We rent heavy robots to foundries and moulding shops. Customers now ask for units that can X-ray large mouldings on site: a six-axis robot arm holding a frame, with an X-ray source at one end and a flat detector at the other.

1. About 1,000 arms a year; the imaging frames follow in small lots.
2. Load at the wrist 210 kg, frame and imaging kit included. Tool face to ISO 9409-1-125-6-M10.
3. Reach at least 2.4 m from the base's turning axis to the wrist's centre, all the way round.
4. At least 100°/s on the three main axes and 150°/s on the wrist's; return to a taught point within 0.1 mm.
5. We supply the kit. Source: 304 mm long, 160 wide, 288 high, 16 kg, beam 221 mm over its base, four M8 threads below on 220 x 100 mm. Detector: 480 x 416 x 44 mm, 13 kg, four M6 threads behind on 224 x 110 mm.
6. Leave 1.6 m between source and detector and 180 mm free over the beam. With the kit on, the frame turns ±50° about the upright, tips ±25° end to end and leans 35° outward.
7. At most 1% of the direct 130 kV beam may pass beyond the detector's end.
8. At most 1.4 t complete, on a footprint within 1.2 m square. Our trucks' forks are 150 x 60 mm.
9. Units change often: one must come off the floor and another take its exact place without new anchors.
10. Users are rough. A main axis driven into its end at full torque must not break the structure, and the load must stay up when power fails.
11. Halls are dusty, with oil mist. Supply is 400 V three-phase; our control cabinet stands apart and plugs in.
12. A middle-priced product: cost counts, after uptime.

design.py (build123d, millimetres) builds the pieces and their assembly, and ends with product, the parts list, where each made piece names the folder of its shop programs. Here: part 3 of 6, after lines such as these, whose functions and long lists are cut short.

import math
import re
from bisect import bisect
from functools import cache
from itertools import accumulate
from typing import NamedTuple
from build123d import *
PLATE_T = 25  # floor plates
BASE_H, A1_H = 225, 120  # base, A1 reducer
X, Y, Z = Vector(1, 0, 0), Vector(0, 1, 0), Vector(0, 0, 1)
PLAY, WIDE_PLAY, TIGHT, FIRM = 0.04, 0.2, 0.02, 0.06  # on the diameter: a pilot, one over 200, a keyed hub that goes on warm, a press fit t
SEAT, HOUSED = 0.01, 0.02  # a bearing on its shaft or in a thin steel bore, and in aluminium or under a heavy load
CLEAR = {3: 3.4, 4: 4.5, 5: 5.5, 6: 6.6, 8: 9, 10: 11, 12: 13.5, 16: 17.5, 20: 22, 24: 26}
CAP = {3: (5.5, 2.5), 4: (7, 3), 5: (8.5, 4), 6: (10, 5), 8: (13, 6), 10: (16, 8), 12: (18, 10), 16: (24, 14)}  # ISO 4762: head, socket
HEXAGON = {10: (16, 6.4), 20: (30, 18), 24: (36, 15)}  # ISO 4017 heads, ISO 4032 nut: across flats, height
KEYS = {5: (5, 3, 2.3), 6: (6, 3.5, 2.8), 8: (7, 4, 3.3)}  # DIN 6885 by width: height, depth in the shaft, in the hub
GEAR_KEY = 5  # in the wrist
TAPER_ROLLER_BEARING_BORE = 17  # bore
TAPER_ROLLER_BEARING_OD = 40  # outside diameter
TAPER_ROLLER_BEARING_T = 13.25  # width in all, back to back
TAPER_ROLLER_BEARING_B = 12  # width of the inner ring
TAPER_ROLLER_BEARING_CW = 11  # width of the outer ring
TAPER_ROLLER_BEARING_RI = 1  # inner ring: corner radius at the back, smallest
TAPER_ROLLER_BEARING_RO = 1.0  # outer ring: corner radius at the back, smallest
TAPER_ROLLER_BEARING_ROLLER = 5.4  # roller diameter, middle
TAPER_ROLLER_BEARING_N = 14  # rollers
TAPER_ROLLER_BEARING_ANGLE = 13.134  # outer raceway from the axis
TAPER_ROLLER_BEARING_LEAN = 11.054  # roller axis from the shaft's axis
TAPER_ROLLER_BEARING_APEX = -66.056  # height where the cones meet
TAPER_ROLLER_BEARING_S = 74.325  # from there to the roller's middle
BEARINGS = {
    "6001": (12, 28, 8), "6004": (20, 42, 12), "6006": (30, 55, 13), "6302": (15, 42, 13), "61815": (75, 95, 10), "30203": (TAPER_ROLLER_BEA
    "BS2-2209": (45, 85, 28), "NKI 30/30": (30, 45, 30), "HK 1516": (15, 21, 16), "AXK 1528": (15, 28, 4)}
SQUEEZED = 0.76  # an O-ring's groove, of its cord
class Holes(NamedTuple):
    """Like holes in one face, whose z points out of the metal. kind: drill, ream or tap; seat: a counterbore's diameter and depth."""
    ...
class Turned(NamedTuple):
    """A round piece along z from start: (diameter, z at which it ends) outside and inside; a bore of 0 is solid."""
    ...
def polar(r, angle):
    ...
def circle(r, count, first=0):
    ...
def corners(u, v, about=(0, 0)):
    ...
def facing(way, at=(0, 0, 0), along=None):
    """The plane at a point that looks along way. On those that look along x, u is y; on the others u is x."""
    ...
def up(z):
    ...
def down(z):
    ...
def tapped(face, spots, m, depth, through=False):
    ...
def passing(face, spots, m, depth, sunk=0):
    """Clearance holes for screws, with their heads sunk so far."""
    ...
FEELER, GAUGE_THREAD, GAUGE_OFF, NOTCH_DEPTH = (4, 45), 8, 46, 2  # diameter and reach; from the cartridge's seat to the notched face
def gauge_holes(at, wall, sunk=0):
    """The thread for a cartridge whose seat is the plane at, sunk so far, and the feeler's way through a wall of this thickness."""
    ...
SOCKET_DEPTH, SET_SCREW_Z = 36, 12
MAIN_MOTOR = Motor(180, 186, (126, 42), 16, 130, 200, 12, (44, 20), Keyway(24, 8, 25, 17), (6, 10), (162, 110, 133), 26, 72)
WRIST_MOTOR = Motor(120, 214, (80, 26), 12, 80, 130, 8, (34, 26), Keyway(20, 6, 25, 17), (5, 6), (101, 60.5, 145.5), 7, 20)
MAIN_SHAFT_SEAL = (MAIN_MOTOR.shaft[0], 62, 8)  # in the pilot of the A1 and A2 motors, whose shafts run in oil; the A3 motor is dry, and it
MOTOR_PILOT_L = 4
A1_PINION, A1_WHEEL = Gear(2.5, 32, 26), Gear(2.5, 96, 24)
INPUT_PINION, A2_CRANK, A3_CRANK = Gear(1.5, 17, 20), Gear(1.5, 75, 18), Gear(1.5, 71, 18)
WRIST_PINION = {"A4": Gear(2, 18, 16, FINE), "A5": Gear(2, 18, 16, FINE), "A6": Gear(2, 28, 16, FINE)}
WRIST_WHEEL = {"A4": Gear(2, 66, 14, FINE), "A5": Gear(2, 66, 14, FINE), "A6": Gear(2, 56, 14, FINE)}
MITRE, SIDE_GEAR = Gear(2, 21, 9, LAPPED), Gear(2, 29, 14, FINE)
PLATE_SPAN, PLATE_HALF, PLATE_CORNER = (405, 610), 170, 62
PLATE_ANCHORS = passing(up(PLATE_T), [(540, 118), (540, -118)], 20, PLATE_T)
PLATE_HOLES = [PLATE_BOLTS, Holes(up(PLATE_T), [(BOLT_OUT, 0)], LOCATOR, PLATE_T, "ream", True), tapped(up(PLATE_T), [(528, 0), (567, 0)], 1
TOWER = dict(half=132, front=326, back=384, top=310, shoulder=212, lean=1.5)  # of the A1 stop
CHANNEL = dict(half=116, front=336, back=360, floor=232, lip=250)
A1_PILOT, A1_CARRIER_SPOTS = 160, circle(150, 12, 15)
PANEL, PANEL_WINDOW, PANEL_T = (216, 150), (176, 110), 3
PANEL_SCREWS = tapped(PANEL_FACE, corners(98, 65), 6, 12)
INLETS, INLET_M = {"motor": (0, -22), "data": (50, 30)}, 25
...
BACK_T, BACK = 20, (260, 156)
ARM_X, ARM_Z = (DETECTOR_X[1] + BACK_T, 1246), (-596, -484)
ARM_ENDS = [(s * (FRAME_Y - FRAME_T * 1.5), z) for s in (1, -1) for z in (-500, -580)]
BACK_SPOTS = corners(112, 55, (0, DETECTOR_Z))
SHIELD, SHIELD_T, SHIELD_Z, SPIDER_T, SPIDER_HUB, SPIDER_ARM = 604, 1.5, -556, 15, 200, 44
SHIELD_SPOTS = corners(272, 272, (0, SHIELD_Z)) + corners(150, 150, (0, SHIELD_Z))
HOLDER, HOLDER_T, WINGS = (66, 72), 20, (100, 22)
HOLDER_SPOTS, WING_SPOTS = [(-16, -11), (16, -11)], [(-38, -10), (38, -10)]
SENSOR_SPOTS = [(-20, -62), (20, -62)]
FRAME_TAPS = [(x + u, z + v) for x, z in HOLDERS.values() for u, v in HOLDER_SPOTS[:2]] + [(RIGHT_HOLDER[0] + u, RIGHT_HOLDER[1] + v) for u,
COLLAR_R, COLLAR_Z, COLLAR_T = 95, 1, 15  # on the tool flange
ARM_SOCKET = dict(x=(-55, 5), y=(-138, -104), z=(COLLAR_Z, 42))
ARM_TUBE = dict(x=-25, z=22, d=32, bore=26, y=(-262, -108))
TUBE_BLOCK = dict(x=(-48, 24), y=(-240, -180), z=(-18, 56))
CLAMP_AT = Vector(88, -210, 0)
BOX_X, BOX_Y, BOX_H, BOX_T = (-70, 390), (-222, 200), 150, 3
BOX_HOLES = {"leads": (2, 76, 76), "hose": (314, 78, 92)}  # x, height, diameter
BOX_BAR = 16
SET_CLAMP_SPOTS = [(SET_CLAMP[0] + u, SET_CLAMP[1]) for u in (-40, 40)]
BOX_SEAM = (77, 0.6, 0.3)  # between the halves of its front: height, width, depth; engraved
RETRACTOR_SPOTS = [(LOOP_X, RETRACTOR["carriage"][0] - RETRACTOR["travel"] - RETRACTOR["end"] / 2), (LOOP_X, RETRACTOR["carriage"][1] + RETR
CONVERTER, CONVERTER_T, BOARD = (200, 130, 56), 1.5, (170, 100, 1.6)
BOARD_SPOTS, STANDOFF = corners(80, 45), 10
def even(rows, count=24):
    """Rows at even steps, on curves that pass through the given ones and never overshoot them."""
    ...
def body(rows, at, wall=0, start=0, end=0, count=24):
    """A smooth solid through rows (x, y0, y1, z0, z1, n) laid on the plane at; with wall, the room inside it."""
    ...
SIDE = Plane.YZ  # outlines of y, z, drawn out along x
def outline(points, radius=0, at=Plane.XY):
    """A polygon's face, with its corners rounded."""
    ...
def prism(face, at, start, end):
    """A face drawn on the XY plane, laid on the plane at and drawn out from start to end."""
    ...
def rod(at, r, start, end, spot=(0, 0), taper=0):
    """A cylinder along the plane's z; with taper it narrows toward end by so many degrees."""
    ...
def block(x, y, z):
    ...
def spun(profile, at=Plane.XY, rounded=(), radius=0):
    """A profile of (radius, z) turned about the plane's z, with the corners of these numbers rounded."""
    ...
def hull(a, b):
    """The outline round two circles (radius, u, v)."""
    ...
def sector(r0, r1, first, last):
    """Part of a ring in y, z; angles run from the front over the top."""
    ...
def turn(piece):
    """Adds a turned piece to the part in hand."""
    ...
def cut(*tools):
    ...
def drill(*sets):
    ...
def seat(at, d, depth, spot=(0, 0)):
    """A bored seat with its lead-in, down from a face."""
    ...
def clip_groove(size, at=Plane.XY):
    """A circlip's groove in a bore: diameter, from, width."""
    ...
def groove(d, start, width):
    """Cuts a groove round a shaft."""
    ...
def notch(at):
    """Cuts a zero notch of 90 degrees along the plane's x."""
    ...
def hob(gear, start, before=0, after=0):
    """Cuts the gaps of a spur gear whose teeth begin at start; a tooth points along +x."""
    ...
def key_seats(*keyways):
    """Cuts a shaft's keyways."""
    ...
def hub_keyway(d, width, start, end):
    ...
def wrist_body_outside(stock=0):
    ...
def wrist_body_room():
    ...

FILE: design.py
def make_wrist_body():
    back = facing(Y, Y * NECK_Y)
    with BuildPart() as wrist:
        add(wrist_body_outside())
        cut(wrist_body_room())
        cut(rod(SIDE, BODY_PROFILE[-2][0] + 1.5, HEAD_X[1], 80), spun([(r, -NECK_FLANGE[1] - y) for r, y in ((NECK_RELIEF, 0), (99, 0), (99, 6), (NECK_RELIEF, 6))], back))
        cut(seat(BODY_CASE.face, A5_REDUCER.spigot[0], 6), seat(BODY_TRUNNION.face, 48, 17), seat(back, NECK_BORE, 65), seat(back, A4_REDUCER.pilot, 4))
        drill(BODY_CASE, BODY_TRUNNION, BODY_NOTCHES, BODY_SCALLOPS, BODY_NECK, BODY_PLUG)
    return wrist.part


def cheek(x, shrink=0, top=CHEEK_OUTLINE[0], low=CHEEK_OUTLINE[1]):
    return SIDE.offset(x) * hull((top - shrink, 0, 0), (low - shrink, 0, -CHEEK_OUTLINE[2])).outer_wire()


@cache
def swivel_outside(stock=0):
    (outer, inner), (near, far), r = CHEEK_L, CHEEK_R, CHEEK_RING[0]
    with BuildPart() as outside:
        add(Solid.make_loft([cheek(x, shrink) for x, shrink in ((outer - stock, 0), (inner - 16, 0), (inner - 8, 2), (inner - 2.5, 7), (inner, 15))], ruled=True))
        add(Solid.make_loft([cheek(x, shrink, r + 0.5, 58) for x, shrink in ((near, 7), (near + 2, 2.5), (near + 7, 0), (near + 32, 0), (near + 36, 6), (near + 38, 52))], ruled=True))
        add(rod(SIDE, r, near + 20, far + stock))
        add(body([(x, -top, -low, front, back, n) for x, front, back, low, top, n in YOKE_ROWS], Plane((0, 0, 0), X, Y), count=14))
        add(spun([(0, -A6_FACE - 10), (A6_REDUCER.flange[0] / 2, -A6_FACE - 10), (A6_REDUCER.flange[0] / 2, -A6_FACE + 19), (56, -LOW_SHAFT), (0, -LOW_SHAFT)], rounded=(2,), radius=10))
        cut(block((-200, 200), (-200, 200), (-300, -A6_FACE - stock)))
    return outside.part


@cache
def swivel_room():
    with BuildPart() as room:
        add(rod(Plane.XY, A6_REDUCER.spigot[0] / 2 - 3, -A6_FACE - 40, -A6_FACE + 14))
        add(rod(Plane.XY, 28, -A6_FACE, -LOW_SHAFT - 6))
        add(prism(hull((27, 0, -LOW_SHAFT - 40), (26, 0, -LOW_SHAFT)), SIDE, -CROSS_SEATS[0] + 2, -11))
    return room.part


def gear_pocket():
    with BuildSketch() as pocket:
        for a, b in zip(SIDE_GEAR_SPOTS, SIDE_GEAR_SPOTS[1:]):
            add(hull((GEAR_POCKET, *a), (GEAR_POCKET, *b)))
    return pocket.sketch.face()


def make_swivel():
    left = facing(-X, X * POCKET_X)
    with BuildPart() as swivel:
        add(swivel_outside())
        cut(swivel_room())
        cut(prism(gear_pocket(), SIDE, CHEEK_L[0], POCKET_X), seat(SWIVEL_COVER.face, 95 - HOUSED, -CHEEK_L[0] - CHEEK_BEARING), rod(SIDE, 39, CHEEK_L[0], CHEEK_L[1] + 1))
        cut(seat(facing(-X, X * -CHEEK_BEARING), CHEEK_SEAL[1], CHEEK_SEAL[2] + 1), clip_groove(CHEEK_GROOVE, facing(-X)))
        cut(seat(left, 40 - HOUSED, -POCKET_X - CROSS_SEATS[0], (0, LOW_SHAFT)), rod(left, CROSS_WAY / 2, 0, POCKET_X + 30, (0, LOW_SHAFT)))
        cut(clip_groove(CROSS_GROOVE, facing(-X, Z * -LOW_SHAFT)))
        cut(seat(SWIVEL_CAP.face, 2 * CHEEK_RING[1], CHEEK_R[1] - CHEEK_R[0] + 1), seat(SWIVEL_CASE.face, A6_REDUCER.spigot[0], 9))
        drill(SWIVEL_COVER, SWIVEL_IDLER, SWIVEL_CAP, SWIVEL_DOWELS, SWIVEL_CASE, *A5_GAUGE, *A6_GAUGE, OIL_WAY, *SWIVEL_PLUGS, *SWIVEL_OIL)
    return swivel.part


def side_cover_outside(stock=0):
    top, low, apart = CHEEK_OUTLINE
    middle = (top - low - apart) / 2
    rows = [(x, per_cent / 100) for x, per_cent in [(CHEEK_L[0] + stock, 100.2)] * bool(stock) + even(COVER_ROWS, 12)]
    return Solid.make_loft([SIDE.offset(x) * hull((top * f, 0, middle * (1 - f)), (low * f, 0, middle * (1 - f) - apart * f)).outer_wire() for x, f in rows])


def make_side_cover():
    with BuildPart() as cover:
        add(side_cover_outside())
        cut(prism(gear_pocket(), SIDE, COVER_X, CHEEK_L[0]))
        cut(*(rod(SIDE, GEAR_SCREW_ROOM[0] / 2, COVER_X, GEAR_SCREW_ROOM[1], spot) for spot in SIDE_GEAR_SPOTS))
        drill(COVER_HOLES)
    return cover.part


# ================================================================ turned pieces, shafts and gears
def turned(piece, *sets, keys=()):
    with BuildPart() as part:
        turn(piece)
        key_seats(*keys)
        drill(*sets)
    return part.part


def main_pinion(blank, gear):
    with BuildPart() as part:
        turn(blank)
        hob(gear, blank.end - gear.width)
        key_seats(MAIN_MOTOR.socket)
    return part.part


def wrist_pinion(axis):
    with BuildPart() as part:
        turn(WRIST_PINIONS[axis])
        groove(*PINION_GROOVE)
        hob(WRIST_PINION[axis], WRIST_PINIONS[axis].start)
        key_seats(PINION_KEY)
    return part.part


def wheel(blank, gear, key=0):
    with BuildPart() as part:
        turn(blank)
        hob(gear, 0)
        if key:
            hub_keyway(blank.inside[0][0], key, 0, gear.width)
    return part.part


def make_a1_pinion():
    return main_pinion(A1_PINION_BLANK, A1_PINION)


def make_a2_pinion():
    return main_pinion(A2_PINION_BLANK, INPUT_PINION)


def make_a3_pinion():
    return main_pinion(A3_PINION_BLANK, INPUT_PINION)


def make_a4_pinion():
    return wrist_pinion("A4")


def make_a5_pinion():
    return wrist_pinion("A5")


def make_a6_pinion():
    return wrist_pinion("A6")


def make_a1_wheel():
    with BuildPart() as part:
        turn(A1_WHEEL_BLANK)
        fillet(part.edges().filter_by(GeomType.CIRCLE).filter_by_position(Axis.Z, A1_WEB, A1_WEB).sort_by(SortBy.RADIUS)[-1], 0.5)
        drill(A1_WHEEL_HOLES)
        hob(A1_WHEEL, 0)
    return part.part

def make_a4_wheel():
    return wheel(WHEEL_BLANKS["A4"], WRIST_WHEEL["A4"], GEAR_KEY)


def make_a5_wheel():
    return wheel(WHEEL_BLANKS["A5"], WRIST_WHEEL["A5"], GEAR_KEY)


def make_a6_wheel():
    return wheel(WHEEL_BLANKS["A6"], WRIST_WHEEL["A6"], GEAR_KEY)


def make_side_gear():
    return wheel(SIDE_GEAR_BLANK, SIDE_GEAR, GEAR_KEY)


def make_idler_gear():
    return wheel(IDLER_BLANK, SIDE_GEAR)


def make_idler_pin():
    return turned(IDLER_PIN, IDLER_TAP)


def make_cable_tube():
    return turned(CABLE_TUBE)


def make_motor_plate():
    return turned(MOTOR_PLATE, *MOTOR_PLATE_HOLES)


def make_bearing_plate():
    d, y, width = PLATE_GROOVE
    with BuildPart() as part:
        turn(BEARING_PLATE)
        drill(BEARING_PLATE_BORES, *BEARING_PLATE_HOLES)
        cut(*(clip_groove((d, y - PLATE_Y[1], width), facing(-Z, spot)) for spot in SHAFT_SPOTS))
    return part.part


def make_wrist_housing():
    return turned(WRIST_HOUSING, *HOUSING_LOBES, *HOUSING_HOLES, HOUSING_BLOCK, HOUSING_PLUG)


def make_bearing_spacer():
    return turned(PINION_SPACER)


def make_coupling():
    with BuildPart() as coupling:
        turn(COUPLING)
        hub_keyway(COUPLING.inside[-1][0], PINION_KEY.width, 0, COUPLING.end)
    return coupling.part


def make_wrist_shaft():
    d, wall = SHAFT_TUBE
    with BuildPart() as tube:
        with BuildSketch(Plane.XY.offset(SHAFT_SPAN[0])):
            Circle(d / 2)
            Circle(d / 2 - wall, mode=Mode.SUBTRACT)
        extrude(amount=SHAFT_SPAN[1] - SHAFT_SPAN[0])
    return tube.part


def make_shaft_stub():
    return turned(STUB, keys=[WRIST_MOTOR.socket])


def make_quill():
    return turned(QUILL)


def make_a5_tube():
    return turned(A5_TUBE, keys=TUBE_KEYS)


def make_a6_shaft():
    return turned(A6_SHAFT, keys=A6_SHAFT_KEYS)


def make_cross_shaft():
    return turned(CROSS_SHAFT, CROSS_TAP, keys=CROSS_KEYS)


def make_trunnion():
    with BuildPart() as trunnion:
        turn(TRUNNION)
        cut(clip_groove(CROSS_GROOVE))
        drill(TRUNNION_HOLES)
        notch(A5_MARK)
    return trunnion.part


def make_wrist_cap():
    with BuildPart() as cap:
        revolve(outline(CAP_PROFILE, at=Plane.XZ), Axis.Z)
        drill(*CAP_HOLES, CAP_RECESSES, CAP_DOWELS)
    return cap.part


def make_tool_flange():
    with BuildPart() as flange:
        turn(TOOL_FLANGE)
        drill(*FLANGE_HOLES)
        notch(A6_MARK)
    return flange.part


def gauge_block_holes(axis):
    (thick, _, over), high = GAUGE_BLOCK, GAUGE_HIGH[axis]
    return [*gauge_holes(facing(X, (thick / 2, 0, high)), thick), passing(up(high + over), GAUGE_BLOCK_SPOTS, 6, high + over)]


def gauge_block(axis, *dowels):
    thick, width, over = GAUGE_BLOCK
    with BuildPart() as part:
        Box(thick, width, GAUGE_HIGH[axis] + over, align=(Align.CENTER, Align.CENTER, Align.MIN))
        drill(*gauge_block_holes(axis), *dowels)
    return part.part


def make_a1_gauge_block():
    return gauge_block("A1", A1_BLOCK_DOWELS)


def make_a4_gauge_block():
    return gauge_block("A4")


# ================================================================ balancer
def make_cylinder_eye():
    with BuildPart() as eye:
        turn(FOOT_EYE_BLANK)
        cut(clip_groove(EYE_GROOVE))
        cut(block((FOOT_EYE["flat"], 80), (-50, 50), (-50, 50)))
        drill(*FOOT_EYE_GREASE)
    return eye.part


def make_barrel():
    return turned(BARREL, *BARREL_HOLES)


def make_gland():
    return turned(GLAND, GLAND_HOLES)


def make_piston_rod():
    with BuildPart() as piston:
        turn(ROD)
        for size in PISTON_GROOVES:
            groove(*size)
    return piston.part


def make_manifold():
    with BuildPart() as manifold:
        Box(*MANIFOLD["size"], align=(Align.CENTER, Align.CENTER, Align.MIN))
        drill(MANIFOLD_BORE, MANIFOLD_TAPS, MANIFOLD_OIL, MANIFOLD_PORTS, *MANIFOLD_GALLERY, *MANIFOLD_GAUGE)
        cut(*(spun([(0, 0), (h.d / 2, 0), (0, -0.3 * h.d)], h.face.offset(-h.depth)) for h in MANIFOLD_GALLERY[::2]))  # the drill's point
    return manifold.part


def rod_eye_outline():
    with BuildSketch() as eye:
        Circle(EYE_R)
        Rectangle(ROD_EYE_NECK, EYE_R, align=(Align.MIN, Align.CENTER))
        fillet([v for v in eye.vertices() if 0 < v.X < EYE_R], 12)
    return eye.sketch.face()


def make_rod_eye():
    with BuildPart() as eye:
        extrude(rod_eye_outline(), EYE_W / 2, both=True)
        drill(*ROD_EYE_HOLES, *ROD_EYE_GREASE)
    return eye.part


def make_pivot_pin():
    with BuildPart() as pin:
        turn(PIVOT_PIN)
        groove(*PIVOT_GROOVE)
    return pin.part


def make_eye_pin():
    with BuildPart() as pin:
        turn(EYE_PIN)
        groove(*EYE_PIN_GROOVE)
    return pin.part


def make_eye_collar():
    return turned(EYE_COLLAR)


# ================================================================ flat pieces: an outline with its cut holes, then the drilled ones
def pierced(face, *sets):
    """An outline less round holes: (spots, diameter)."""
    with BuildSketch() as flat:
        add(face)
        for spots, d in sets:
            with Locations(*spots):
                Circle(d / 2, mode=Mode.SUBTRACT)
    return flat.sketch.face()


def plate(face, thickness, *sets):
    with BuildPart() as part:
        extrude(face, thickness, dir=Z)
        drill(*sets)
    return part.part


def floor_plate_outline():
    (near, far), c = PLATE_SPAN, PLATE_CORNER
    half = [(near, PLATE_HALF - c), (near + c, PLATE_HALF), (far - c, PLATE_HALF), (far, PLATE_HALF - c)]
    return pierced(outline([(u, -v) for u, v in half] + half[::-1], 6), (PLATE_ANCHORS.spots, PLATE_ANCHORS.d))


def make_floor_plate():
    return plate(floor_plate_outline(), PLATE_T, *PLATE_HOLES)


DOG_HOLES = passing(up(DOG_T), DOG_SPOTS, 12, DOG_T)


def stop_dog_outline():
    with BuildSketch() as dog:
        add(sector(*DOG_R, -126, -54))
        Rectangle(DOG_NOSE[0], DOG_NOSE[1], align=(Align.CENTER, Align.MAX))
        Circle(DOG_R[0], mode=Mode.SUBTRACT)
        fillet(dog.vertices(), 4)
    return dog.sketch.face()


def make_stop_dog():
    return plate(stop_dog_outline(), DOG_T, DOG_HOLES)


def stop_cover_outline():
    width, front, back, _ = STOP_COVER
    return pierced(outline(corners(width / 2, (back - front) / 2, (0, (back + front) / 2)), 8), (TOWER_SCREWS.spots, CLEAR[6]))


def make_stop_cover():
    return plate(stop_cover_outline(), STOP_COVER[3], COVER_TAPS, *COVER_DOWELS)


def trailing_stop_outline():
    """In the base's y and z: a slider in the tower's channel, with a nose that hooks down over its lip into the dog's way."""
    c, top = CHANNEL, TOWER["top"] - 0.2
    hook = [(STOP_NOSE, c["lip"] - 12), (STOP_NOSE + 22, c["lip"] - 12), (STOP_NOSE + 22, c["lip"] + 7)]
    return outline([(c["front"] + 0.2, c["floor"]), (c["back"] - 0.2, c["floor"]), (c["back"] - 0.2, top), (c["front"] - 14, top), (STOP_NOSE, c["lip"] + 32), *hook, (c["front"] + 0.2, c["lip"] + 7)], 6.5)


def make_trailing_stop():
    return plate(trailing_stop_outline(), STOP_W)


def connector_panel_outline():
    with BuildSketch() as panel:
        RectangleRounded(*PANEL, 6)
        with Locations(INLETS["motor"]):
            RectangleRounded(*MOTOR_INLET_WAY, 2, mode=Mode.SUBTRACT)
    return pierced(panel.sketch.face(), (PANEL_SCREWS.spots, CLEAR[6]), (MOTOR_INLET_SPOTS, CLEAR[4]), ([INLETS["data"]], INLET_M + 0.5))


def make_connector_panel():
    return plate(connector_panel_outline(), PANEL_T)


BRACKET_Z, BRACKET_HALF, BRACKET_TAB = FOREARM_HOSE.spots[0][1], 17, (18, 66)  # its strip; half the width and height of the tab under the clamp
BEND_AXIS = Axis((-BRACKET_FLAT, 0, BRACKET_T + BRACKET_BEND[1]), Y)
BRACKET_LEG = Plane(Pos(BEND_AXIS.position) * Rot(0, BRACKET_BEND[0], 0) * Pos(0, 0, -BEND_AXIS.position.Z))  # its back, from the bend's end
BRACKET_HOLES = [passing(up(BRACKET_T), FOREARM_HOSE.spots, 8, BRACKET_T), tapped(BRACKET_LEG.offset(BRACKET_T), [(-ARM_CLAMP[0], ARM_CLAMP[1] + v) for v in (-52, 52)], 8, BRACKET_T, True)]


def hose_bracket_outline(before=0):
    """The leg, from the bend's end at x = 0, and so much of the strip before it."""
    (u, z), (wide, high), low, top = ARM_CLAMP, BRACKET_TAB, BRACKET_Z - BRACKET_HALF, BRACKET_Z + BRACKET_HALF
    face = outline([(before, low), (before, top), (wide - u, top), (wide - u, z + high), (-wide - u, z + high), (-wide - u, z - high), (wide - u, z - high), (wide - u, low)])
    return face.fillet_2d(3.5, [v for v in face.vertices() if v.X < -1])


def make_hose_bracket():
    with BuildPart() as bracket:
        add(block((-BRACKET_FLAT, 0), (BRACKET_Z - BRACKET_HALF, BRACKET_Z + BRACKET_HALF), (0, BRACKET_T)))
        revolve(bracket.faces().sort_by(Axis.X)[0], BEND_AXIS, BRACKET_BEND[0])
        extrude(BRACKET_LEG * hose_bracket_outline(), BRACKET_T, dir=BRACKET_LEG.z_dir)
        drill(*BRACKET_HOLES)
    return bracket.part


# ================================================================ folded sheet
def folded(run, height, t, start, end, at):
    """A channel with its floor on z = 0, from run[0] to run[1] over its walls, bent at one thickness' radius or more."""
    (a, b), r = run, BEND[t]
    with BuildSketch() as channel:
        for inset, mode in ((0, Mode.ADD), (t, Mode.SUBTRACT)):
            face = outline([(a + inset, inset), (b - inset, inset), (b - inset, height + inset), (a + inset, height + inset)])
            add(face.fillet_2d(r + t - inset, face.vertices().group_by(Axis.Y)[0]), mode=mode)
    return prism(channel.sketch.face(), at, start, end)


BEND = {1.5: 1.5, 3: 4}
BAR_SPOTS = [(BOX_X[0] + BOX_T + 5 + BOX_BAR / 2, BOX_H - BOX_T - BOX_BAR / 2), (BOX_X[1] - BOX_T - 5 - BOX_BAR / 2, BOX_H - BOX_T - BOX_BAR / 2)]  # x, z
BOX_INSIDE = BOX_Y[1] - BOX_Y[0] - 2 * BOX_T
LID_SPOTS = [(x, y) for x, _ in BAR_SPOTS for y in (BOX_Y[0] + 60, BOX_Y[1] - 60)]
BOX_BAR_HOLES = [tapped(down(0), [(0, 0)], 6, 16), tapped(up(BOX_INSIDE), [(0, 0)], 6, 16), tapped(facing(X, X * BOX_BAR / 2, Z), [(60 - BOX_T, 0), (BOX_INSIDE - 60 + BOX_T, 0)], 6, BOX_BAR, True)]
TRAY_X, TRAY_H = (BOX_X[0] + BOX_T + 1, BOX_X[1] - BOX_T - 1), BOX_H - BOX_T - 1.5


def make_hose_box():
    with BuildPart() as tray:
        add(folded(BOX_Y, TRAY_H, BOX_T, *TRAY_X, SIDE))
        cut(*(rod(Plane.XY, CLEAR[m] / 2, -1, BOX_T + 1, spot) for spots, m in ((FOREARM_BOX.spots, 8), (SET_CLAMP_SPOTS + RETRACTOR_SPOTS, 6)) for spot in spots))
        cut(*(rod(Plane.XZ, CLEAR[6] / 2, -BOX_Y[1] - 1, -BOX_Y[0] + 1, spot) for spot in BAR_SPOTS))
        cut(*(rod(Plane.XZ, d / 2, -BOX_Y[0] - BOX_T - 1, -BOX_Y[0] + 1, (x, z)) for x, z, d in BOX_HOLES.values()))
        cut(block(TRAY_X, (BOX_Y[0], BOX_Y[0] + BOX_SEAM[2]), (BOX_SEAM[0] - BOX_SEAM[1] / 2, BOX_SEAM[0] + BOX_SEAM[1] / 2)))
    return tray.part


def make_hose_box_lid():
    """Built upside down, on its top."""
    with BuildPart() as lid:
        add(folded(BOX_X, BOX_H, BOX_T, *BOX_Y, Plane.XZ))
        cut(*(rod(Plane.XY, CLEAR[6] / 2, -1, BOX_T + 1, (x, -y)) for x, y in LID_SPOTS))
    return lid.part


def make_box_bar():
    return plate(outline(corners(BOX_BAR / 2, BOX_BAR / 2)), BOX_INSIDE, *BOX_BAR_HOLES)


ENTRY, ENTRY_Z, LEAD_X = (132, 22), 32, [-54 + 18 * k for k in range(7)]  # the converter's cable entry
LEAD_AXES, PLUG_Y = ["A6", "A5", "A4", "data", "A3", "A2", "A1"], -20  # the board's plugs
CLINCH_D, LID_END, CONVERTER_WALL = 4.2, CONVERTER[2] - 1, CONVERTER[2] - CONVERTER_T - 0.3
CONVERTER_X = CONVERTER[0] / 2 - CONVERTER_T - 2


def make_converter_box():
    width = CONVERTER[1]
    with BuildPart() as tray:
        add(folded((-width / 2, width / 2), CONVERTER_WALL, CONVERTER_T, -CONVERTER_X, CONVERTER_X, SIDE))
        cut(*(rod(Plane.XY, d / 2, -1, 3, spot) for spots, d in ((COLUMN_BOX.spots, CLEAR[6]), (BOARD_SPOTS, CLINCH_D)) for spot in spots))
        cut(prism(outline(corners(ENTRY[0] / 2, ENTRY[1] / 2, (0, ENTRY_Z)), 4), Plane.XZ, width / 2 - 3, width / 2 + 1))
    return tray.part


def make_converter_lid():
    """Built upside down, on its top."""
    length, width, _ = CONVERTER
    with BuildPart() as lid:
        add(folded((-length / 2, length / 2), LID_END, CONVERTER_T, -width / 2, width / 2, Plane.XZ))
        cut(*(rod(Plane.XY, CLEAR[3] / 2, -1, 3, spot) for spot in BOARD_SPOTS))
    return lid.part


def make_converter_board():
    return plate(pierced(outline(corners(BOARD[0] / 2, BOARD[1] / 2)), (BOARD_SPOTS, 3.2)), BOARD[2])


# ================================================================ carrier
FRAME_HOLES = [tapped(up(FRAME_T), FRAME_TAPS, 6, FRAME_T, True), passing(up(FRAME_T), SHELF_NODES, 6, FRAME_T), Holes(up(FRAME_T), ADAPTER_DOWELS, 10, FRAME_T, "ream", True)]


def truss_frame_outline():
    with BuildSketch() as frame:
        add(outline(FRAME_OUTLINE, 6))
        for points, radius in [*FRAME_WINDOWS, *(([(-x, z) for x, z in p], r) for p, r in FRAME_WINDOWS), (MIDDLE_WINDOW, 11), *((p, 9) for p in LEG_WINDOWS)]:
            add(outline(points, radius), mode=Mode.SUBTRACT)
        with Locations(*((x, z + SLOT_L / 2) for x, z in SLOTS)):
            SlotCenterToCenter(SLOT_L, CLEAR[10], 90, mode=Mode.SUBTRACT)
    return pierced(frame.sketch.face(), (NODES + BAR_NODES + ADAPTER_NODES, CLEAR[10]), (SIGHT_HOLES, 18))


def make_truss_frame():
    return plate(truss_frame_outline(), FRAME_T, *FRAME_HOLES)


SPACER = Turned(0, [(25, INSIDE)])
END_TAPS = [tapped(down(0), [(0, 0)], 10, 24), tapped(up(INSIDE), [(0, 0)], 10, 24)]
BAR_TAPS = tapped(facing(X, (BAR / 2, 0, INSIDE / 2), Z), [(-BRACE_SCREWS, 0), (BRACE_SCREWS, 0)], 6, BAR, True)


def make_spacer():
    return turned(SPACER, *END_TAPS)


def make_brace_bar():
    return plate(outline(corners(BAR / 2, BAR / 2)), INSIDE, *END_TAPS, BAR_TAPS)


BRACE_SPOTS = corners(BRACE_L / 2, BRACE_SCREWS)


def cross_brace_outline():
    long, half, rail = BRACE_L / 2 + 10, INSIDE / 2 - 2, BRACE_RAIL
    with BuildSketch() as brace:
        add(outline(corners(long, half), 4))
        for s in (1, -1):
            add(outline([(s * 44, 0), (s * (long - rail), half - rail - 6), (s * (long - rail), rail + 6 - half)], 6), mode=Mode.SUBTRACT)
            add(outline([(0, s * 12), (long - 46, s * (half + 1)), (long - 46, s * (half + 30)), (46 - long, s * (half + 30)), (46 - long, s * (half + 1))], 6), mode=Mode.SUBTRACT)
    return pierced(brace.sketch.face(), (BRACE_SPOTS, CLEAR[6]))


def make_cross_brace():
    return plate(cross_brace_outline(), BRACE_T)


def edge_taps(spots, m, depth):
    """Threads in both edges of a plate that lies between the frames, at these x, z."""
    return [tapped(facing(Y * s, Y * s * INSIDE / 2), [(x, -s * z) for x, z in spots], m, depth) for s in (1, -1)]


ADAPTER_TAPS, SHELF_TAPS, ADAPTER_PILOT = edge_taps(ADAPTER_NODES, 10, 24), edge_taps(SHELF_NODES, 6, 16), (TOOL_BORE - 1.5 * PLAY, 5)  # the pilot is an f7, as the dowel beside it has no play
ADAPTER_PINS = [h._replace(kind="ream") for h in edge_taps(ADAPTER_DOWELS, 10, 17)]


def make_flange_adapter():
    with BuildPart() as adapter:
        Box(ADAPTER[0], INSIDE, ADAPTER[1], align=(Align.CENTER, Align.CENTER, Align.MAX))
        turn(Turned(-1, [(ADAPTER_PILOT[0], ADAPTER_PILOT[1])]))
        drill(*ADAPTER_HOLES, *ADAPTER_TAPS, *ADAPTER_PINS)
    return adapter.part


def make_source_shelf():
    with BuildPart() as shelf:
        add(block(SOURCE_X, (-INSIDE / 2, INSIDE / 2), (SOURCE_Z[0] - SHELF_T, SOURCE_Z[0])))
        drill(SHELF_HOLES, *SHELF_TAPS)
    return shelf.part


BACK_HOLES = [passing(up(BACK_T), BACK_SPOTS, 6, BACK_T), passing(down(0), [(y, -z) for y, z in ARM_ENDS], 6, BACK_T, 7)]
ARM_HOLES = [tapped(up(FRAME_T), SLOTS, 10, FRAME_T, True), *(tapped(facing(X * s, (x, 0, FRAME_T / 2)), [(z, 0) for _, z in ARM_ENDS[:2]], 6, 14) for s, x in zip((-1, 1), ARM_X))]


def detector_back_outline():
    return outline(corners(BACK[0] / 2, BACK[1] / 2, (0, DETECTOR_Z)), 8)


def make_detector_back():
    return plate(detector_back_outline(), BACK_T, *BACK_HOLES)


def detector_arm_outline():
    return outline([(x, z) for x, z in zip(ARM_X + ARM_X[::-1], (ARM_Z[0], ARM_Z[0], ARM_Z[1], ARM_Z[1]))])


def make_detector_arm():
    return plate(detector_arm_outline(), FRAME_T, *ARM_HOLES)

SPIDER_HOLES = [passing(up(SPIDER_T), ARM_ENDS, 6, SPIDER_T, 7), tapped(up(SPIDER_T), SHIELD_SPOTS, 6, SPIDER_T, True)]


def shield_spider_outline():
    with BuildSketch() as spider:
        with Locations((0, SHIELD_Z)):
            Rectangle(SPIDER_HUB, SPIDER_HUB)
            for angle in (45, 135):
                Rectangle(SHIELD * 1.5, SPIDER_ARM, rotation=angle)
            Rectangle(SHIELD - 24, SHIELD - 24, mode=Mode.INTERSECT)
        fillet(spider.vertices(), 5)
    return spider.sketch.face()


def make_shield_spider():
    return plate(shield_spider_outline(), SPIDER_T, *SPIDER_HOLES)


def beam_stop_outline():
    return pierced(outline(corners(SHIELD / 2, SHIELD / 2, (0, SHIELD_Z)), 4), (SHIELD_SPOTS, CLEAR[6]))


def make_beam_stop():
    return plate(beam_stop_outline(), SHIELD_T)


NEST, NEST_AT = (30, 10), (0, -36)  # the seat of a tracker's ball on each holder
NEST_HOLE = Holes(up(HOLDER_T + NEST[1]), [NEST_AT], 12, 12)
LIMITER = Turned(5 - HOLDER_T, [(8 + FIRM, 0), (10.8, 1.5)], [(6.4, 1.5)])  # flanged steel sleeves, so that the screws don't squeeze the plastic
HOLDER_HOLES = [passing(up(HOLDER_T), HOLDER_SPOTS, 6, HOLDER_T, HOLDER_T + LIMITER.start)._replace(d=8), tapped(up(HOLDER_T), SENSOR_SPOTS, 4, 12), NEST_HOLE]
WINGED_HOLES = [HOLDER_HOLES[0]._replace(spots=WING_SPOTS), NEST_HOLE, tapped(up(HOLDER_T), [(-22, -38), (-22, -53)], 3, 10)]


def holder_outline(wings=False):
    (w, h), (span, high) = HOLDER, WINGS
    half = [(w / 2, -h + 6), (w / 2, -high), (span / 2, -high), (span / 2, 0)] if wings else [(w / 2, -h), (w / 2, 0)]
    return outline(half + [(-x, y) for x, y in half[::-1]], 4.5)


def holder(wings, sets):
    with BuildPart() as part:
        extrude(holder_outline(wings), HOLDER_T, dir=Z)
        add(rod(Plane.XY, NEST[0] / 2, HOLDER_T, HOLDER_T + NEST[1], NEST_AT))
        drill(*sets)
    return part.part


def make_sensor_holder():
    return holder(False, HOLDER_HOLES)


def make_winged_holder():
    return holder(True, WINGED_HOLES)


EARS, SLIT = (20, 114), 4  # of the collar: half width, reach
SOCKET_SPOTS = [(ARM_TUBE["x"] + u, COLLAR_Z + COLLAR_T / 2) for u in (-22, 22)]  # x, z
SOCKET_FACE, SOCKET_L = facing(-Y, Y * ARM_SOCKET["y"][0]), ARM_SOCKET["y"][1] - ARM_SOCKET["y"][0]
SOCKET_HOLES = [Holes(SOCKET_FACE, [(ARM_TUBE["x"], ARM_TUBE["z"])], ARM_TUBE["d"], ARM_TUBE["y"][1] - ARM_SOCKET["y"][0], "ream"), passing(SOCKET_FACE, SOCKET_SPOTS, 6, SOCKET_L)]
COLLAR_HOLES = [
    tapped(facing(-Y, (0, ARM_SOCKET["y"][1], -COLLAR_Z)), SOCKET_SPOTS, 6, 14),
    passing(facing(X, (EARS[0], EARS[1] - 9, COLLAR_T / 2)), [(0, 0)], 6, EARS[0] - SLIT / 2), tapped(facing(-X, (-EARS[0], EARS[1] - 9, COLLAR_T / 2)), [(0, 0)], 6, EARS[0] - SLIT / 2, True)]
COLLAR_BORE = TOOL_FLANGE.outside[-1][0]


def collar_outline(stock=0):
    (x0, x1), y = ARM_SOCKET["x"], ARM_SOCKET["y"][1]
    with BuildSketch() as collar:
        Circle(COLLAR_R)
        add(outline([(x0, y), (x1, y), (x1, 0), (x0, 0)]))
        Rectangle(2 * EARS[0], EARS[1], align=(Align.CENTER, Align.MIN))
        fillet([v for v in collar.vertices() if v.Y > 1 and abs(math.hypot(v.X, v.Y) - COLLAR_R) < 0.01], 5)
        Circle(COLLAR_BORE / 2 - stock, mode=Mode.SUBTRACT)
    return collar.sketch.face()


def make_flange_collar():
    with BuildPart() as collar:
        extrude(collar_outline(), COLLAR_T, dir=Z)
        Box(SLIT, EARS[1], COLLAR_T, align=(Align.CENTER, Align.MIN, Align.MIN), mode=Mode.SUBTRACT)
        drill(*COLLAR_HOLES)
    return collar.part


def make_arm_socket():
    with BuildPart() as holder:
        add(block(*ARM_SOCKET.values()))
        drill(*SOCKET_HOLES)
    return holder.part


HOSE_ARM = Turned(0, [(ARM_TUBE["d"] + 0.07, ARM_TUBE["y"][1] - ARM_TUBE["y"][0])], [(ARM_TUBE["bore"], ARM_TUBE["y"][1] - ARM_TUBE["y"][0])])
HOLDER_SCREWS = [(CLAMP_AT.Y, z) for z in (-7, 46)]  # y, z
TUBE_BLOCK_HOLES = [
    Holes(facing(-Y, (ARM_TUBE["x"], TUBE_BLOCK["y"][0], ARM_TUBE["z"])), [(0, 0)], ARM_TUBE["d"], TUBE_BLOCK["y"][1] - TUBE_BLOCK["y"][0], "ream", True),
    passing(facing(-X, X * TUBE_BLOCK["x"][0]), [(y, -z) for y, z in HOLDER_SCREWS], 8, TUBE_BLOCK["x"][1] - TUBE_BLOCK["x"][0])]


def make_hose_arm():
    return turned(HOSE_ARM)


def make_tube_block():
    with BuildPart() as clamp:
        add(block(*TUBE_BLOCK.values()))
        drill(*TUBE_BLOCK_HOLES)
    return clamp.part


# ================================================================ bought: standard parts
def revolved(profile, *sets):
    with BuildPart() as part:
        revolve(outline(profile, at=Plane.XZ), Axis.Z)
        drill(*sets)
    return part.part


def hexagon(flats, start, end):
    return prism(outline(circle(flats / math.sqrt(3), 6)), Plane.XY, start, end)


def ring(bore, outside, width):
    return revolved([(bore / 2, 0), (outside / 2, 0), (outside / 2, width), (bore / 2, width)])


def shank(m, length):
    return [(0, -length), (m / 2 - 0.6, -length), (m / 2, 0.6 - length), (m / 2, 0)]


@cache
def cap_screw(m, length):
    head, socket = CAP[m]
    with BuildPart() as screw:
        add(spun([*shank(m, length), (head / 2, 0), (head / 2, 0.9 * m), (head / 2 - 0.09 * m, m), (0, m)]))
        cut(hexagon(socket, 0.45 * m, m))
    return screw.part


def set_screw(m, length):
    with BuildPart() as screw:
        add(spun([*shank(m, length), (0, 0)]))
        cut(hexagon(m / 2, -0.39 * length, 0))
    return screw.part


@cache
def hex_bolt(m, length):
    with BuildPart() as bolt:
        add(spun([*shank(m, length), (0, 0)]))
        add(hexagon(HEXAGON[m][0], 0, HEXAGON[m][1]))
    return bolt.part


def nut(m, flats, height):
    with BuildPart() as part:
        add(hexagon(flats, 0, height))
        cut(rod(Plane.XY, m / 2, 0, height))
    return part.part


def circlip(bore, outside, width):
    with BuildPart() as clip:
        add(ring(bore, outside, width))
        cut(block((0, outside), (-2, 2), (0, width)))
    return clip.part


def pivot_circlip():
    """It sits on its groove's floor, and thins toward its lugs."""
    c, inner = PIVOT_CLIP, PIVOT_GROOVE[0] / 2
    across = (c["gap"] + c["wide"]) / 2
    drop = math.sqrt((inner + c["lug"] - c["hole"]) ** 2 - across**2)
    with BuildPart() as clip:
        with BuildSketch():
            with Locations((0, 0.2 * c["back"])):
                Circle(inner + 0.8 * c["back"])
            Rectangle(c["gap"] + 2 * c["wide"], inner + c["lug"], align=(Align.CENTER, Align.MAX))
            Circle(inner + c["lug"], mode=Mode.INTERSECT)
            Circle(inner, mode=Mode.SUBTRACT)
            Rectangle(c["gap"], 2 * inner, align=(Align.CENTER, Align.MAX), mode=Mode.SUBTRACT)
            with Locations((-across, -drop), (across, -drop)):
                Circle(c["hole"] / 2, mode=Mode.SUBTRACT)
        extrude(amount=c["thick"])
    return clip.part


def dowel(d, length):
    return turned(Turned(0, [(d, length)]))


def diamond_pin(d, length):
    """Its upper half, a sliding fit, is relieved along x and bears on two lands."""
    with BuildPart() as pin:
        add(turned(Turned(0, [(d + SEAT, length / 2 - 1), (d - 2, length / 2 + 1), (d - SEAT, length)])))
        for s in (1, -1):
            cut(prism(outline([(s * d / 8, d / 2), (s * d * 3 / 8, 0), (s * d / 8, -d / 2), (s * d, -d / 2), (s * d, d / 2)]), Plane.XY, length / 2, length))
    return pin.part


def spring_pin(d, length, wall, nose, slot):
    """Its slot faces -y."""
    with BuildPart() as pin:
        Cylinder(d / 2, length)
        chamfer(pin.edges().filter_by(GeomType.CIRCLE), nose, wall / 2)
        Cylinder(d / 2 - wall, length, mode=Mode.SUBTRACT)
        with Locations((0, -d / 2)):
            Box(slot, d, length, mode=Mode.SUBTRACT)
    return pin.part


@cache
def key(width, length):
    """Lies in the keyway of a shaft along z, with its floor on x = 0."""
    with BuildPart() as part:
        with BuildSketch(Plane.YZ):
            SlotOverall(length, width, rotation=90)
        extrude(amount=KEYS[width][0])
    return part.part


def race(name):
    bore, outside, _ = BEARINGS[name]
    return bore + 0.32 * (outside - bore)


@cache
def inner_ring(name):
    return ring(BEARINGS[name][0], race(name), BEARINGS[name][2])


@cache
def outer_ring(name):
    return ring(race(name) + 0.1, *BEARINGS[name][1:])


def grooved_ring(name, inner, count, ball):
    """A ball bearing's inner ring with its balls, or its outer ring with their groove."""
    bore, outside, width = BEARINGS[name]
    pitch = (bore + outside) / 2
    with BuildPart() as part:
        add(inner_ring(name) if inner else ring(bore + outside - race(name), outside, width))
        with Locations((0, 0, width / 2)):
            if inner:
                with PolarLocations(pitch / 2, count):
                    Sphere(ball / 2)
            else:
                Torus(pitch / 2, (ball + PLAY) / 2, mode=Mode.SUBTRACT)
    return part.part


def make_taper_roller_bearing_outer_ring():
    slope = math.tan(math.radians(TAPER_ROLLER_BEARING_ANGLE))
    with BuildPart() as ring:
        Cylinder(TAPER_ROLLER_BEARING_OD / 2, TAPER_ROLLER_BEARING_CW, align=(Align.CENTER, Align.CENTER, Align.MIN))
        fillet(ring.edges().filter_by(GeomType.CIRCLE).sort_by(Axis.Z)[0], TAPER_ROLLER_BEARING_RO)
        Cone(0.04 - TAPER_ROLLER_BEARING_APEX * slope, 0.04 + (TAPER_ROLLER_BEARING_CW - TAPER_ROLLER_BEARING_APEX) * slope, TAPER_ROLLER_BEARING_CW, align=(Align.CENTER, Align.CENTER, Align.MIN), mode=Mode.SUBTRACT)
    return ring.part


def make_taper_roller_bearing_inner_ring():
    half = math.radians(TAPER_ROLLER_BEARING_ANGLE - TAPER_ROLLER_BEARING_LEAN)  # the roller's own taper
    slope = math.tan(math.radians(TAPER_ROLLER_BEARING_LEAN) - half)
    long = 0.68 * TAPER_ROLLER_BEARING_B
    low, high = TAPER_ROLLER_BEARING_T - 0.87 * TAPER_ROLLER_BEARING_B, TAPER_ROLLER_BEARING_T - 0.19 * TAPER_ROLLER_BEARING_B  # the raceway lies between two ribs
    r_low, r_high = (low - TAPER_ROLLER_BEARING_APEX) * slope + 0.05, (high - TAPER_ROLLER_BEARING_APEX) * slope + 0.05
    cage = (TAPER_ROLLER_BEARING_BORE + TAPER_ROLLER_BEARING_OD) / 4 + 0.2 * TAPER_ROLLER_BEARING_ROLLER
    flare = 0.41 * TAPER_ROLLER_BEARING_B * math.tan(math.radians(TAPER_ROLLER_BEARING_LEAN))
    with BuildPart() as ring:
        with Locations((0, 0, (low + high) / 2)):
            Cone(cage - flare, cage + flare, 0.82 * TAPER_ROLLER_BEARING_B)
            Cone(cage - flare - 0.12 * TAPER_ROLLER_BEARING_ROLLER, cage + flare - 0.12 * TAPER_ROLLER_BEARING_ROLLER, 0.82 * TAPER_ROLLER_BEARING_B, mode=Mode.SUBTRACT)
        with Locations(*[Rot(0, 0, 360 * k / TAPER_ROLLER_BEARING_N) * Pos(0, 0, TAPER_ROLLER_BEARING_APEX) * Rot(0, TAPER_ROLLER_BEARING_LEAN, 0) * Pos(0, 0, TAPER_ROLLER_BEARING_S) for k in range(TAPER_ROLLER_BEARING_N)]):
            Cone((TAPER_ROLLER_BEARING_S - long / 2) * math.tan(half), (TAPER_ROLLER_BEARING_S + long / 2) * math.tan(half), long)
        with BuildSketch(Plane.XZ):
            Polygon((TAPER_ROLLER_BEARING_BORE / 2, TAPER_ROLLER_BEARING_T - TAPER_ROLLER_BEARING_B), (r_low + 0.12 * TAPER_ROLLER_BEARING_ROLLER, TAPER_ROLLER_BEARING_T - TAPER_ROLLER_BEARING_B), (r_low + 0.12 * TAPER_ROLLER_BEARING_ROLLER, low), (r_low, low), (r_high, high),
                    (r_high + 0.35 * TAPER_ROLLER_BEARING_ROLLER, high), (r_high + 0.35 * TAPER_ROLLER_BEARING_ROLLER, TAPER_ROLLER_BEARING_T), (TAPER_ROLLER_BEARING_BORE / 2, TAPER_ROLLER_BEARING_T), align=None)
        revolve(axis=Axis.Z)
        fillet(ring.edges().filter_by(GeomType.CIRCLE).group_by(Axis.Z)[-1].sort_by(SortBy.RADIUS)[0], TAPER_ROLLER_BEARING_RI)
    return ring.part


def thrust_ring(inner):
    """An AXK 1528's washer on the shaft, or its cage and other washer."""
    bore, outside, width = BEARINGS["AXK 1528"]
    start, end, play = (0, 1, PLAY / 2) if inner else (1 + RUN / 5, width, 0.1)
    return revolved([(bore / 2 + play, start), (outside / 2 - 0.1, start), (outside / 2 - 0.1, end), (bore / 2 + play, end)])


def piston_seal():
    """A U-cup that opens toward +z; its outer lip is drawn into the bore."""
    (r, bore), high = (d / 2 for d in PISTON_SEAL[:2]), PISTON_SEAL[2]
    return revolved([(r, 0), (bore - 0.4, 0), (bore + 0.6, high - 1), (bore - 0.2, high), (bore - 1.4, high), (r + 2.5, high / 2), (r + 1.4, high), (r, high)])


def grease_nipple():
    with BuildPart() as part:
        add(spun([*shank(6, 5.5), (2.2, 0), (2.2, 5.5), (3.25, 7.5), (2, 10), (0, 10)]))
        add(hexagon(7, 0, 3))
    return part.part


def breather():
    with BuildPart() as part:
        add(spun([*shank(5, 4.5), (3.5, 0), (3.5, 5), (2.5, 13), (0, 13)]))
        add(hexagon(8, 0, 4))
    return part.part


def zero_gauge():
    """Under its cap, with the feeler drawn back by its spring."""
    d, reach = FEELER
    with BuildPart() as part:
        add(plug(10, GAUGE_THREAD, 16, 6, 4))
        add(spun([(0, 1 - GAUGE_THREAD), (d / 2, 1 - GAUGE_THREAD), (d / 2, d / 2 - reach), (0, -reach)]))
    return part.part


@cache
def lip_seal(d, outside, width):
    r, h = d / 2, (outside - d) / 2
    return revolved([(r + 0.2 * width, 0), (r + h, 0), (r + h, width), (r + 0.76 * h, width), (r + 0.72 * h, 0.28 * width), (r + 0.3 * width, 0.28 * width), (r + 0.3 * width, 0.95 * width), (r + 0.2 * width, 0.95 * width), (r, 0.72 * width)])


def o_ring(bore, cord):
    with BuildPart() as part:
        Torus((bore + cord) / 2, cord / 2)
    return part.part


def face_groove(bore, cord, z, way=-1):
    """An O-ring's groove in a face at z, cut down (way -1) or up."""
    floor = z + way * SQUEEZED * cord
    return spun([(bore / 2, z), (bore / 2 + 1.35 * cord, z), (bore / 2 + 1.35 * cord, floor), (bore / 2, floor)])


def plug(m, length, collar, high, socket):
    with BuildPart() as part:
        add(spun([*shank(m, length), (collar / 2, 0), (collar / 2, high), (0, high)]))
        cut(hexagon(socket, high - 0.6 * socket - 2, high))
    return part.part


def buffer(d, high, m, stud):
    return revolved([*shank(m, stud), (d / 2, 0), (d / 2, high - 4), (d / 2 - 4, high), (0, high)])


# ================================================================ bought: motors, each along z from its flange's face
def motor_sizes(m):
    """The stator's radius, and where the stator and the brake begin and end."""
    outside, _, back = m.stator
    return outside / 2, (-m.flange - 14, -back), (-back - 18, -m.length + 8)


def motor_seal(m):
    return m.pilot + 4, 2.5


def hub_tap(m):
    return tapped(facing(-X, (-m.shaft[0] / 2, 0, SET_SCREW_Z)), [(0, 0)], m.set_screw[0], (m.shaft[0] - m.socket.d) / 2, True)


def motor_plugs(m):
    """The mouths of the power and the resolver plug."""
    return [Vector(m.side / 2, s * m.cap[1] * 0.52, -m.length - m.cap[1] / 2) for s in (1, -1)]


@cache
def motor_case(m):
    half, (r, stator, brake), notch = m.side / 2, motor_sizes(m), m.side * 0.19
    tail, journal = -m.length - m.cap[1], m.shaft[0] / 2 + 0.05
    square = lambda c: [p for x, y in corners(1, 1) for p in ((x * half, y * (half - c)), (x * (half - c), y * half))[:: int(x * y)]]
    with BuildPart() as case:
        add(prism(outline(square(m.side * 0.06)), Plane.XY, -m.length, 0))
        cut(*(prism(outline(corners(notch, notch, (x * half, y * half)), notch * 0.45), Plane.XY, -m.length, -m.flange) for x, y in corners(1, 1)))
        for z in (-m.length * 0.68, stator[0] - 4, brake[1] + 18):  # the seams between its shields and its shell
            cut(prism(Face(outline(corners(half + 1, half + 1)).outer_wire(), [outline(corners(half - 1, half - 1)).outer_wire()]), Plane.XY, z - 1, z + 1))
        add(prism(outline(circle(m.cap[0] / 2 / math.cos(math.pi / 8), 8, 22.5)), Plane.XY, tail, -m.length))
        turn(Turned(-1, [(m.pilot - PLAY, MOTOR_PILOT_L)]))
        for mouth in motor_plugs(m):
            add(rod(facing(X, mouth), m.cap[1] * 0.36, 0, m.cap[0] / 2 - half - 2))
        cut(spun([(0, 5), (journal, 5), (journal, -m.flange - 4), (r, -m.flange - 4), (r, stator[1] - 4), (journal, stator[1] - 4), (journal, brake[0]), (r * 0.8, brake[0]), (r * 0.8, brake[1]), (9, brake[1]), (9, -m.length - 3), (28, -m.length - 3), (28, tail + 4), (0, tail + 4)]))
        cut(face_groove(*motor_seal(m), 0))
        if m is MAIN_MOTOR:
            cut(seat(up(MOTOR_PILOT_L), *MAIN_SHAFT_SEAL[1:]))
        drill(passing(down(-m.flange), m.spots, m.m, m.flange))
    return case.part


@cache
def motor_stator(m):
    r, (front, back), _ = motor_sizes(m)
    bore = m.stator[1] / 2
    coil = bore + r * 0.08
    return revolved([(bore, back + 10), (coil, back + 10), (coil, back), (r * 0.92, back), (r * 0.92, back + 10), (r, back + 10), (r, front - 4), (r * 0.92, front - 4), (r * 0.92, front + 6), (coil, front + 6), (coil, front - 4), (bore, front - 4)])


@cache
def motor_rotor(m):
    (_, (front, back), brake), shaft, out = motor_sizes(m), m.shaft[0] / 2, m.shaft[1]
    magnets, tail = m.stator[1] / 2 - 0.8, -m.length - m.cap[1] + 6
    with BuildPart() as rotor:
        add(spun([(0, out), (shaft, out), (shaft, front - 4), (magnets, front - 4), (magnets, back + 10), (shaft, back + 10), (shaft, brake[1] + 2), (8, brake[1] + 2), (8, tail), (0, tail)]))
        cut(seat(up(out), m.socket.d, SOCKET_DEPTH))
        hub_keyway(m.socket.d, m.socket.width, out - SOCKET_DEPTH, out)
        drill(hub_tap(m))
    return rotor.part


@cache
def motor_brake(m):
    """Coil, armature and friction disc."""
    (r, _, (front, back)), bore = motor_sizes(m), m.shaft[0] / 2 + 0.5
    return revolved([(bore, back + 2), (r * 0.7, back + 2), (r * 0.7, back + 8), (r * 0.55, back + 8), (r * 0.55, back + 12), (r * 0.8, back + 12), (r * 0.8, front), (bore, front)])


@cache
def motor_resolver(m):
    return revolved([(8.4, -m.length - 19), (28, -m.length - 19), (28, -m.length - 3), (8.4, -m.length - 3)])


# ================================================================ bought: reducers with their main bearings and lip seals
RUN = 0.05  # between their parts
A1_CARRIER_TAPS = tapped(down(0), A1_CARRIER_SPOTS, 16, 32)
A1_SEAL, NECK_SEAL = (431, 3.5), (80, 2)  # O-rings: bore, cord


def a1_case():
    width, depth, high = NOTCH
    pilot, bore = (FOOT_PILOT - WIDE_PLAY) / 2, SLEEVE[0] / 2 + RUN
    with BuildPart() as case:
        add(spun([(175 + RUN, 16), (203, 16), (203, RING_Z), (RING_R, RING_Z), (RING_R, A1_H), (pilot, A1_H), (pilot, A1_H + 5), (pilot - 1, A1_H + 6), (207, A1_H + 6), (207, A1_H), (bore, A1_H), (bore, 105), (175 + RUN, 105)]))
        with PolarLocations(RING_R, TEETH, 180 / TEETH), Locations((0, 0, RING_Z)):
            Box(2 * depth, width, high, align=(Align.CENTER, Align.CENTER, Align.MIN), mode=Mode.SUBTRACT)
        cut(face_groove(*A1_SEAL, A1_H))
        drill(passing(up(A1_H), RING_SPOTS, 12, A1_H - RING_Z), A1_DRAIN)
        notch(A1_MARK)
    return case.part


def a1_carrier():
    pilot, bore = (A1_PILOT - PLAY) / 2, SLEEVE[0] / 2 + RUN
    return revolved([(56, -6), (pilot - 1, -6), (pilot, -5), (pilot, 0), (188, 0), (188, 14), (175, 14), (175, 104.9), (bore, 104.9), (bore, 21), (56, 21)], A1_CARRIER_TAPS)


def a1_input():
    (d, bore, high), shoulder = A1_SPIGOT, A1_WHEEL_Z
    return turned(Turned(21.1, [(SLEEVE[0], A1_H + 0.1), (SLEEVE[0] + 8, shoulder), (d - PLAY, shoulder + high)], [(SLEEVE[1], shoulder - 2 * high), (bore, shoulder + high)]), A1_INPUT_TAPS)


def carrier_taps(c):
    return tapped(down(0), c.carrier_spots, c.carrier_m, 28)


def crank_spots(c):
    return circle(c.crank.r + INPUT_PINION.r, 3)


def case_seal(c):
    return c.body[0] + 1.5, 2.5


def cycloid_case(c):
    (flange, start, end), (outside, far), bore = c.flange, c.body, c.carrier / 2 + RUN
    rim = c.crank.r + INPUT_PINION.r + c.crank.tip / 2 + 1.5  # of the end ring round the cranks' gears
    with BuildPart() as case:
        add(spun([(bore, start), (flange / 2, start), (flange / 2, end), ((outside - WIDE_PLAY) / 2, end), ((outside - WIDE_PLAY) / 2, far - 1), (outside / 2 - 1, far), (bore + 4, far), (bore + 4, far + 7), (rim, far + 7), (rim, far + RUN), (bore, far + RUN)]))
        cut(face_groove(*case_seal(c), end))
        drill(passing(down(start), c.case_spots, c.case_m, end - start))
        notch(c.mark)
    return case.part


def cycloid_carrier(c):
    pilot, r = (MAIN_MOTOR.pilot - PLAY) / 2, c.carrier / 2
    profile = [(25, -6), (pilot - 1, -6), (pilot, -5), (pilot, 0), (r + 3, 0), (r + 3, c.flange[1] - 0.1), (r, c.flange[1] - 0.1), (r, c.body[1]), (25, c.body[1])]
    with BuildPart() as carrier:
        add(spun(profile))
        cut(face_groove(c.seal, 2.5, 0, 1))
        drill(carrier_taps(c), Holes(up(c.body[1]), crank_spots(c), 30 + 2 * RUN, 60), Holes(up(c.body[1]), COLUMN_A2_PLUG.spots if c is A2_REDUCER else [], 10, c.body[1], through=True))
    return carrier.part


def crank(c):
    with BuildPart() as part:
        turn(Turned(-62.9, [(30, 0), (c.crank.tip, c.crank.width)]))
        hob(c.crank, 0)
    return part.part


def compact_sizes(c):
    """The radius of the input's journal, and where the case's end wall stops."""
    return c.shaft[0] / 2 + 3, max(c.recess[1] + 8, 2)


def compact_case(c):
    (journal, wall), core, spigot = compact_sizes(c), c.output[0] / 2 + RUN, (c.spigot[0] - PLAY) / 2
    sunk = 9 * (c is A6_REDUCER)
    with BuildPart() as case:
        add(spun([(journal + RUN, c.recess[1]), (c.recess[0] / 2, c.recess[1]), (c.recess[0] / 2, -c.spigot[1]), (spigot - 1, -c.spigot[1]), (spigot, 1 - c.spigot[1]), (spigot, 0), (c.flange[0] / 2, 0),
                  (c.flange[0] / 2, c.flange[1]), (c.body[0] / 2, c.flange[1]), (c.body[0] / 2, c.body[1]), (core, c.body[1]), (core, wall), (journal + RUN, wall)]))
        cut(face_groove(c.seal, 2, 0, 1))
        drill(passing(up(c.flange[1]), c.case_spots, c.case_m, c.flange[1]))
        if sunk:  # notches for the screws' heads, and the way of the A6 feeler
            cut(*(rod(Plane.XY, 10.5, c.flange[1] - sunk, c.flange[1] + 1, (u * 1.03, v * 1.03)) for u, v in c.case_spots))
            cut(rod(Plane.XY, FEELER[0] / 2 + 0.5, 0, c.body[1], polar(A6_GAUGE_R, -A6_GAUGE_ANGLE)))
    return case.part


def output_taps(c):
    return tapped(up(c.output[1]), c.out_spots, c.out_m, 2 * c.out_m)
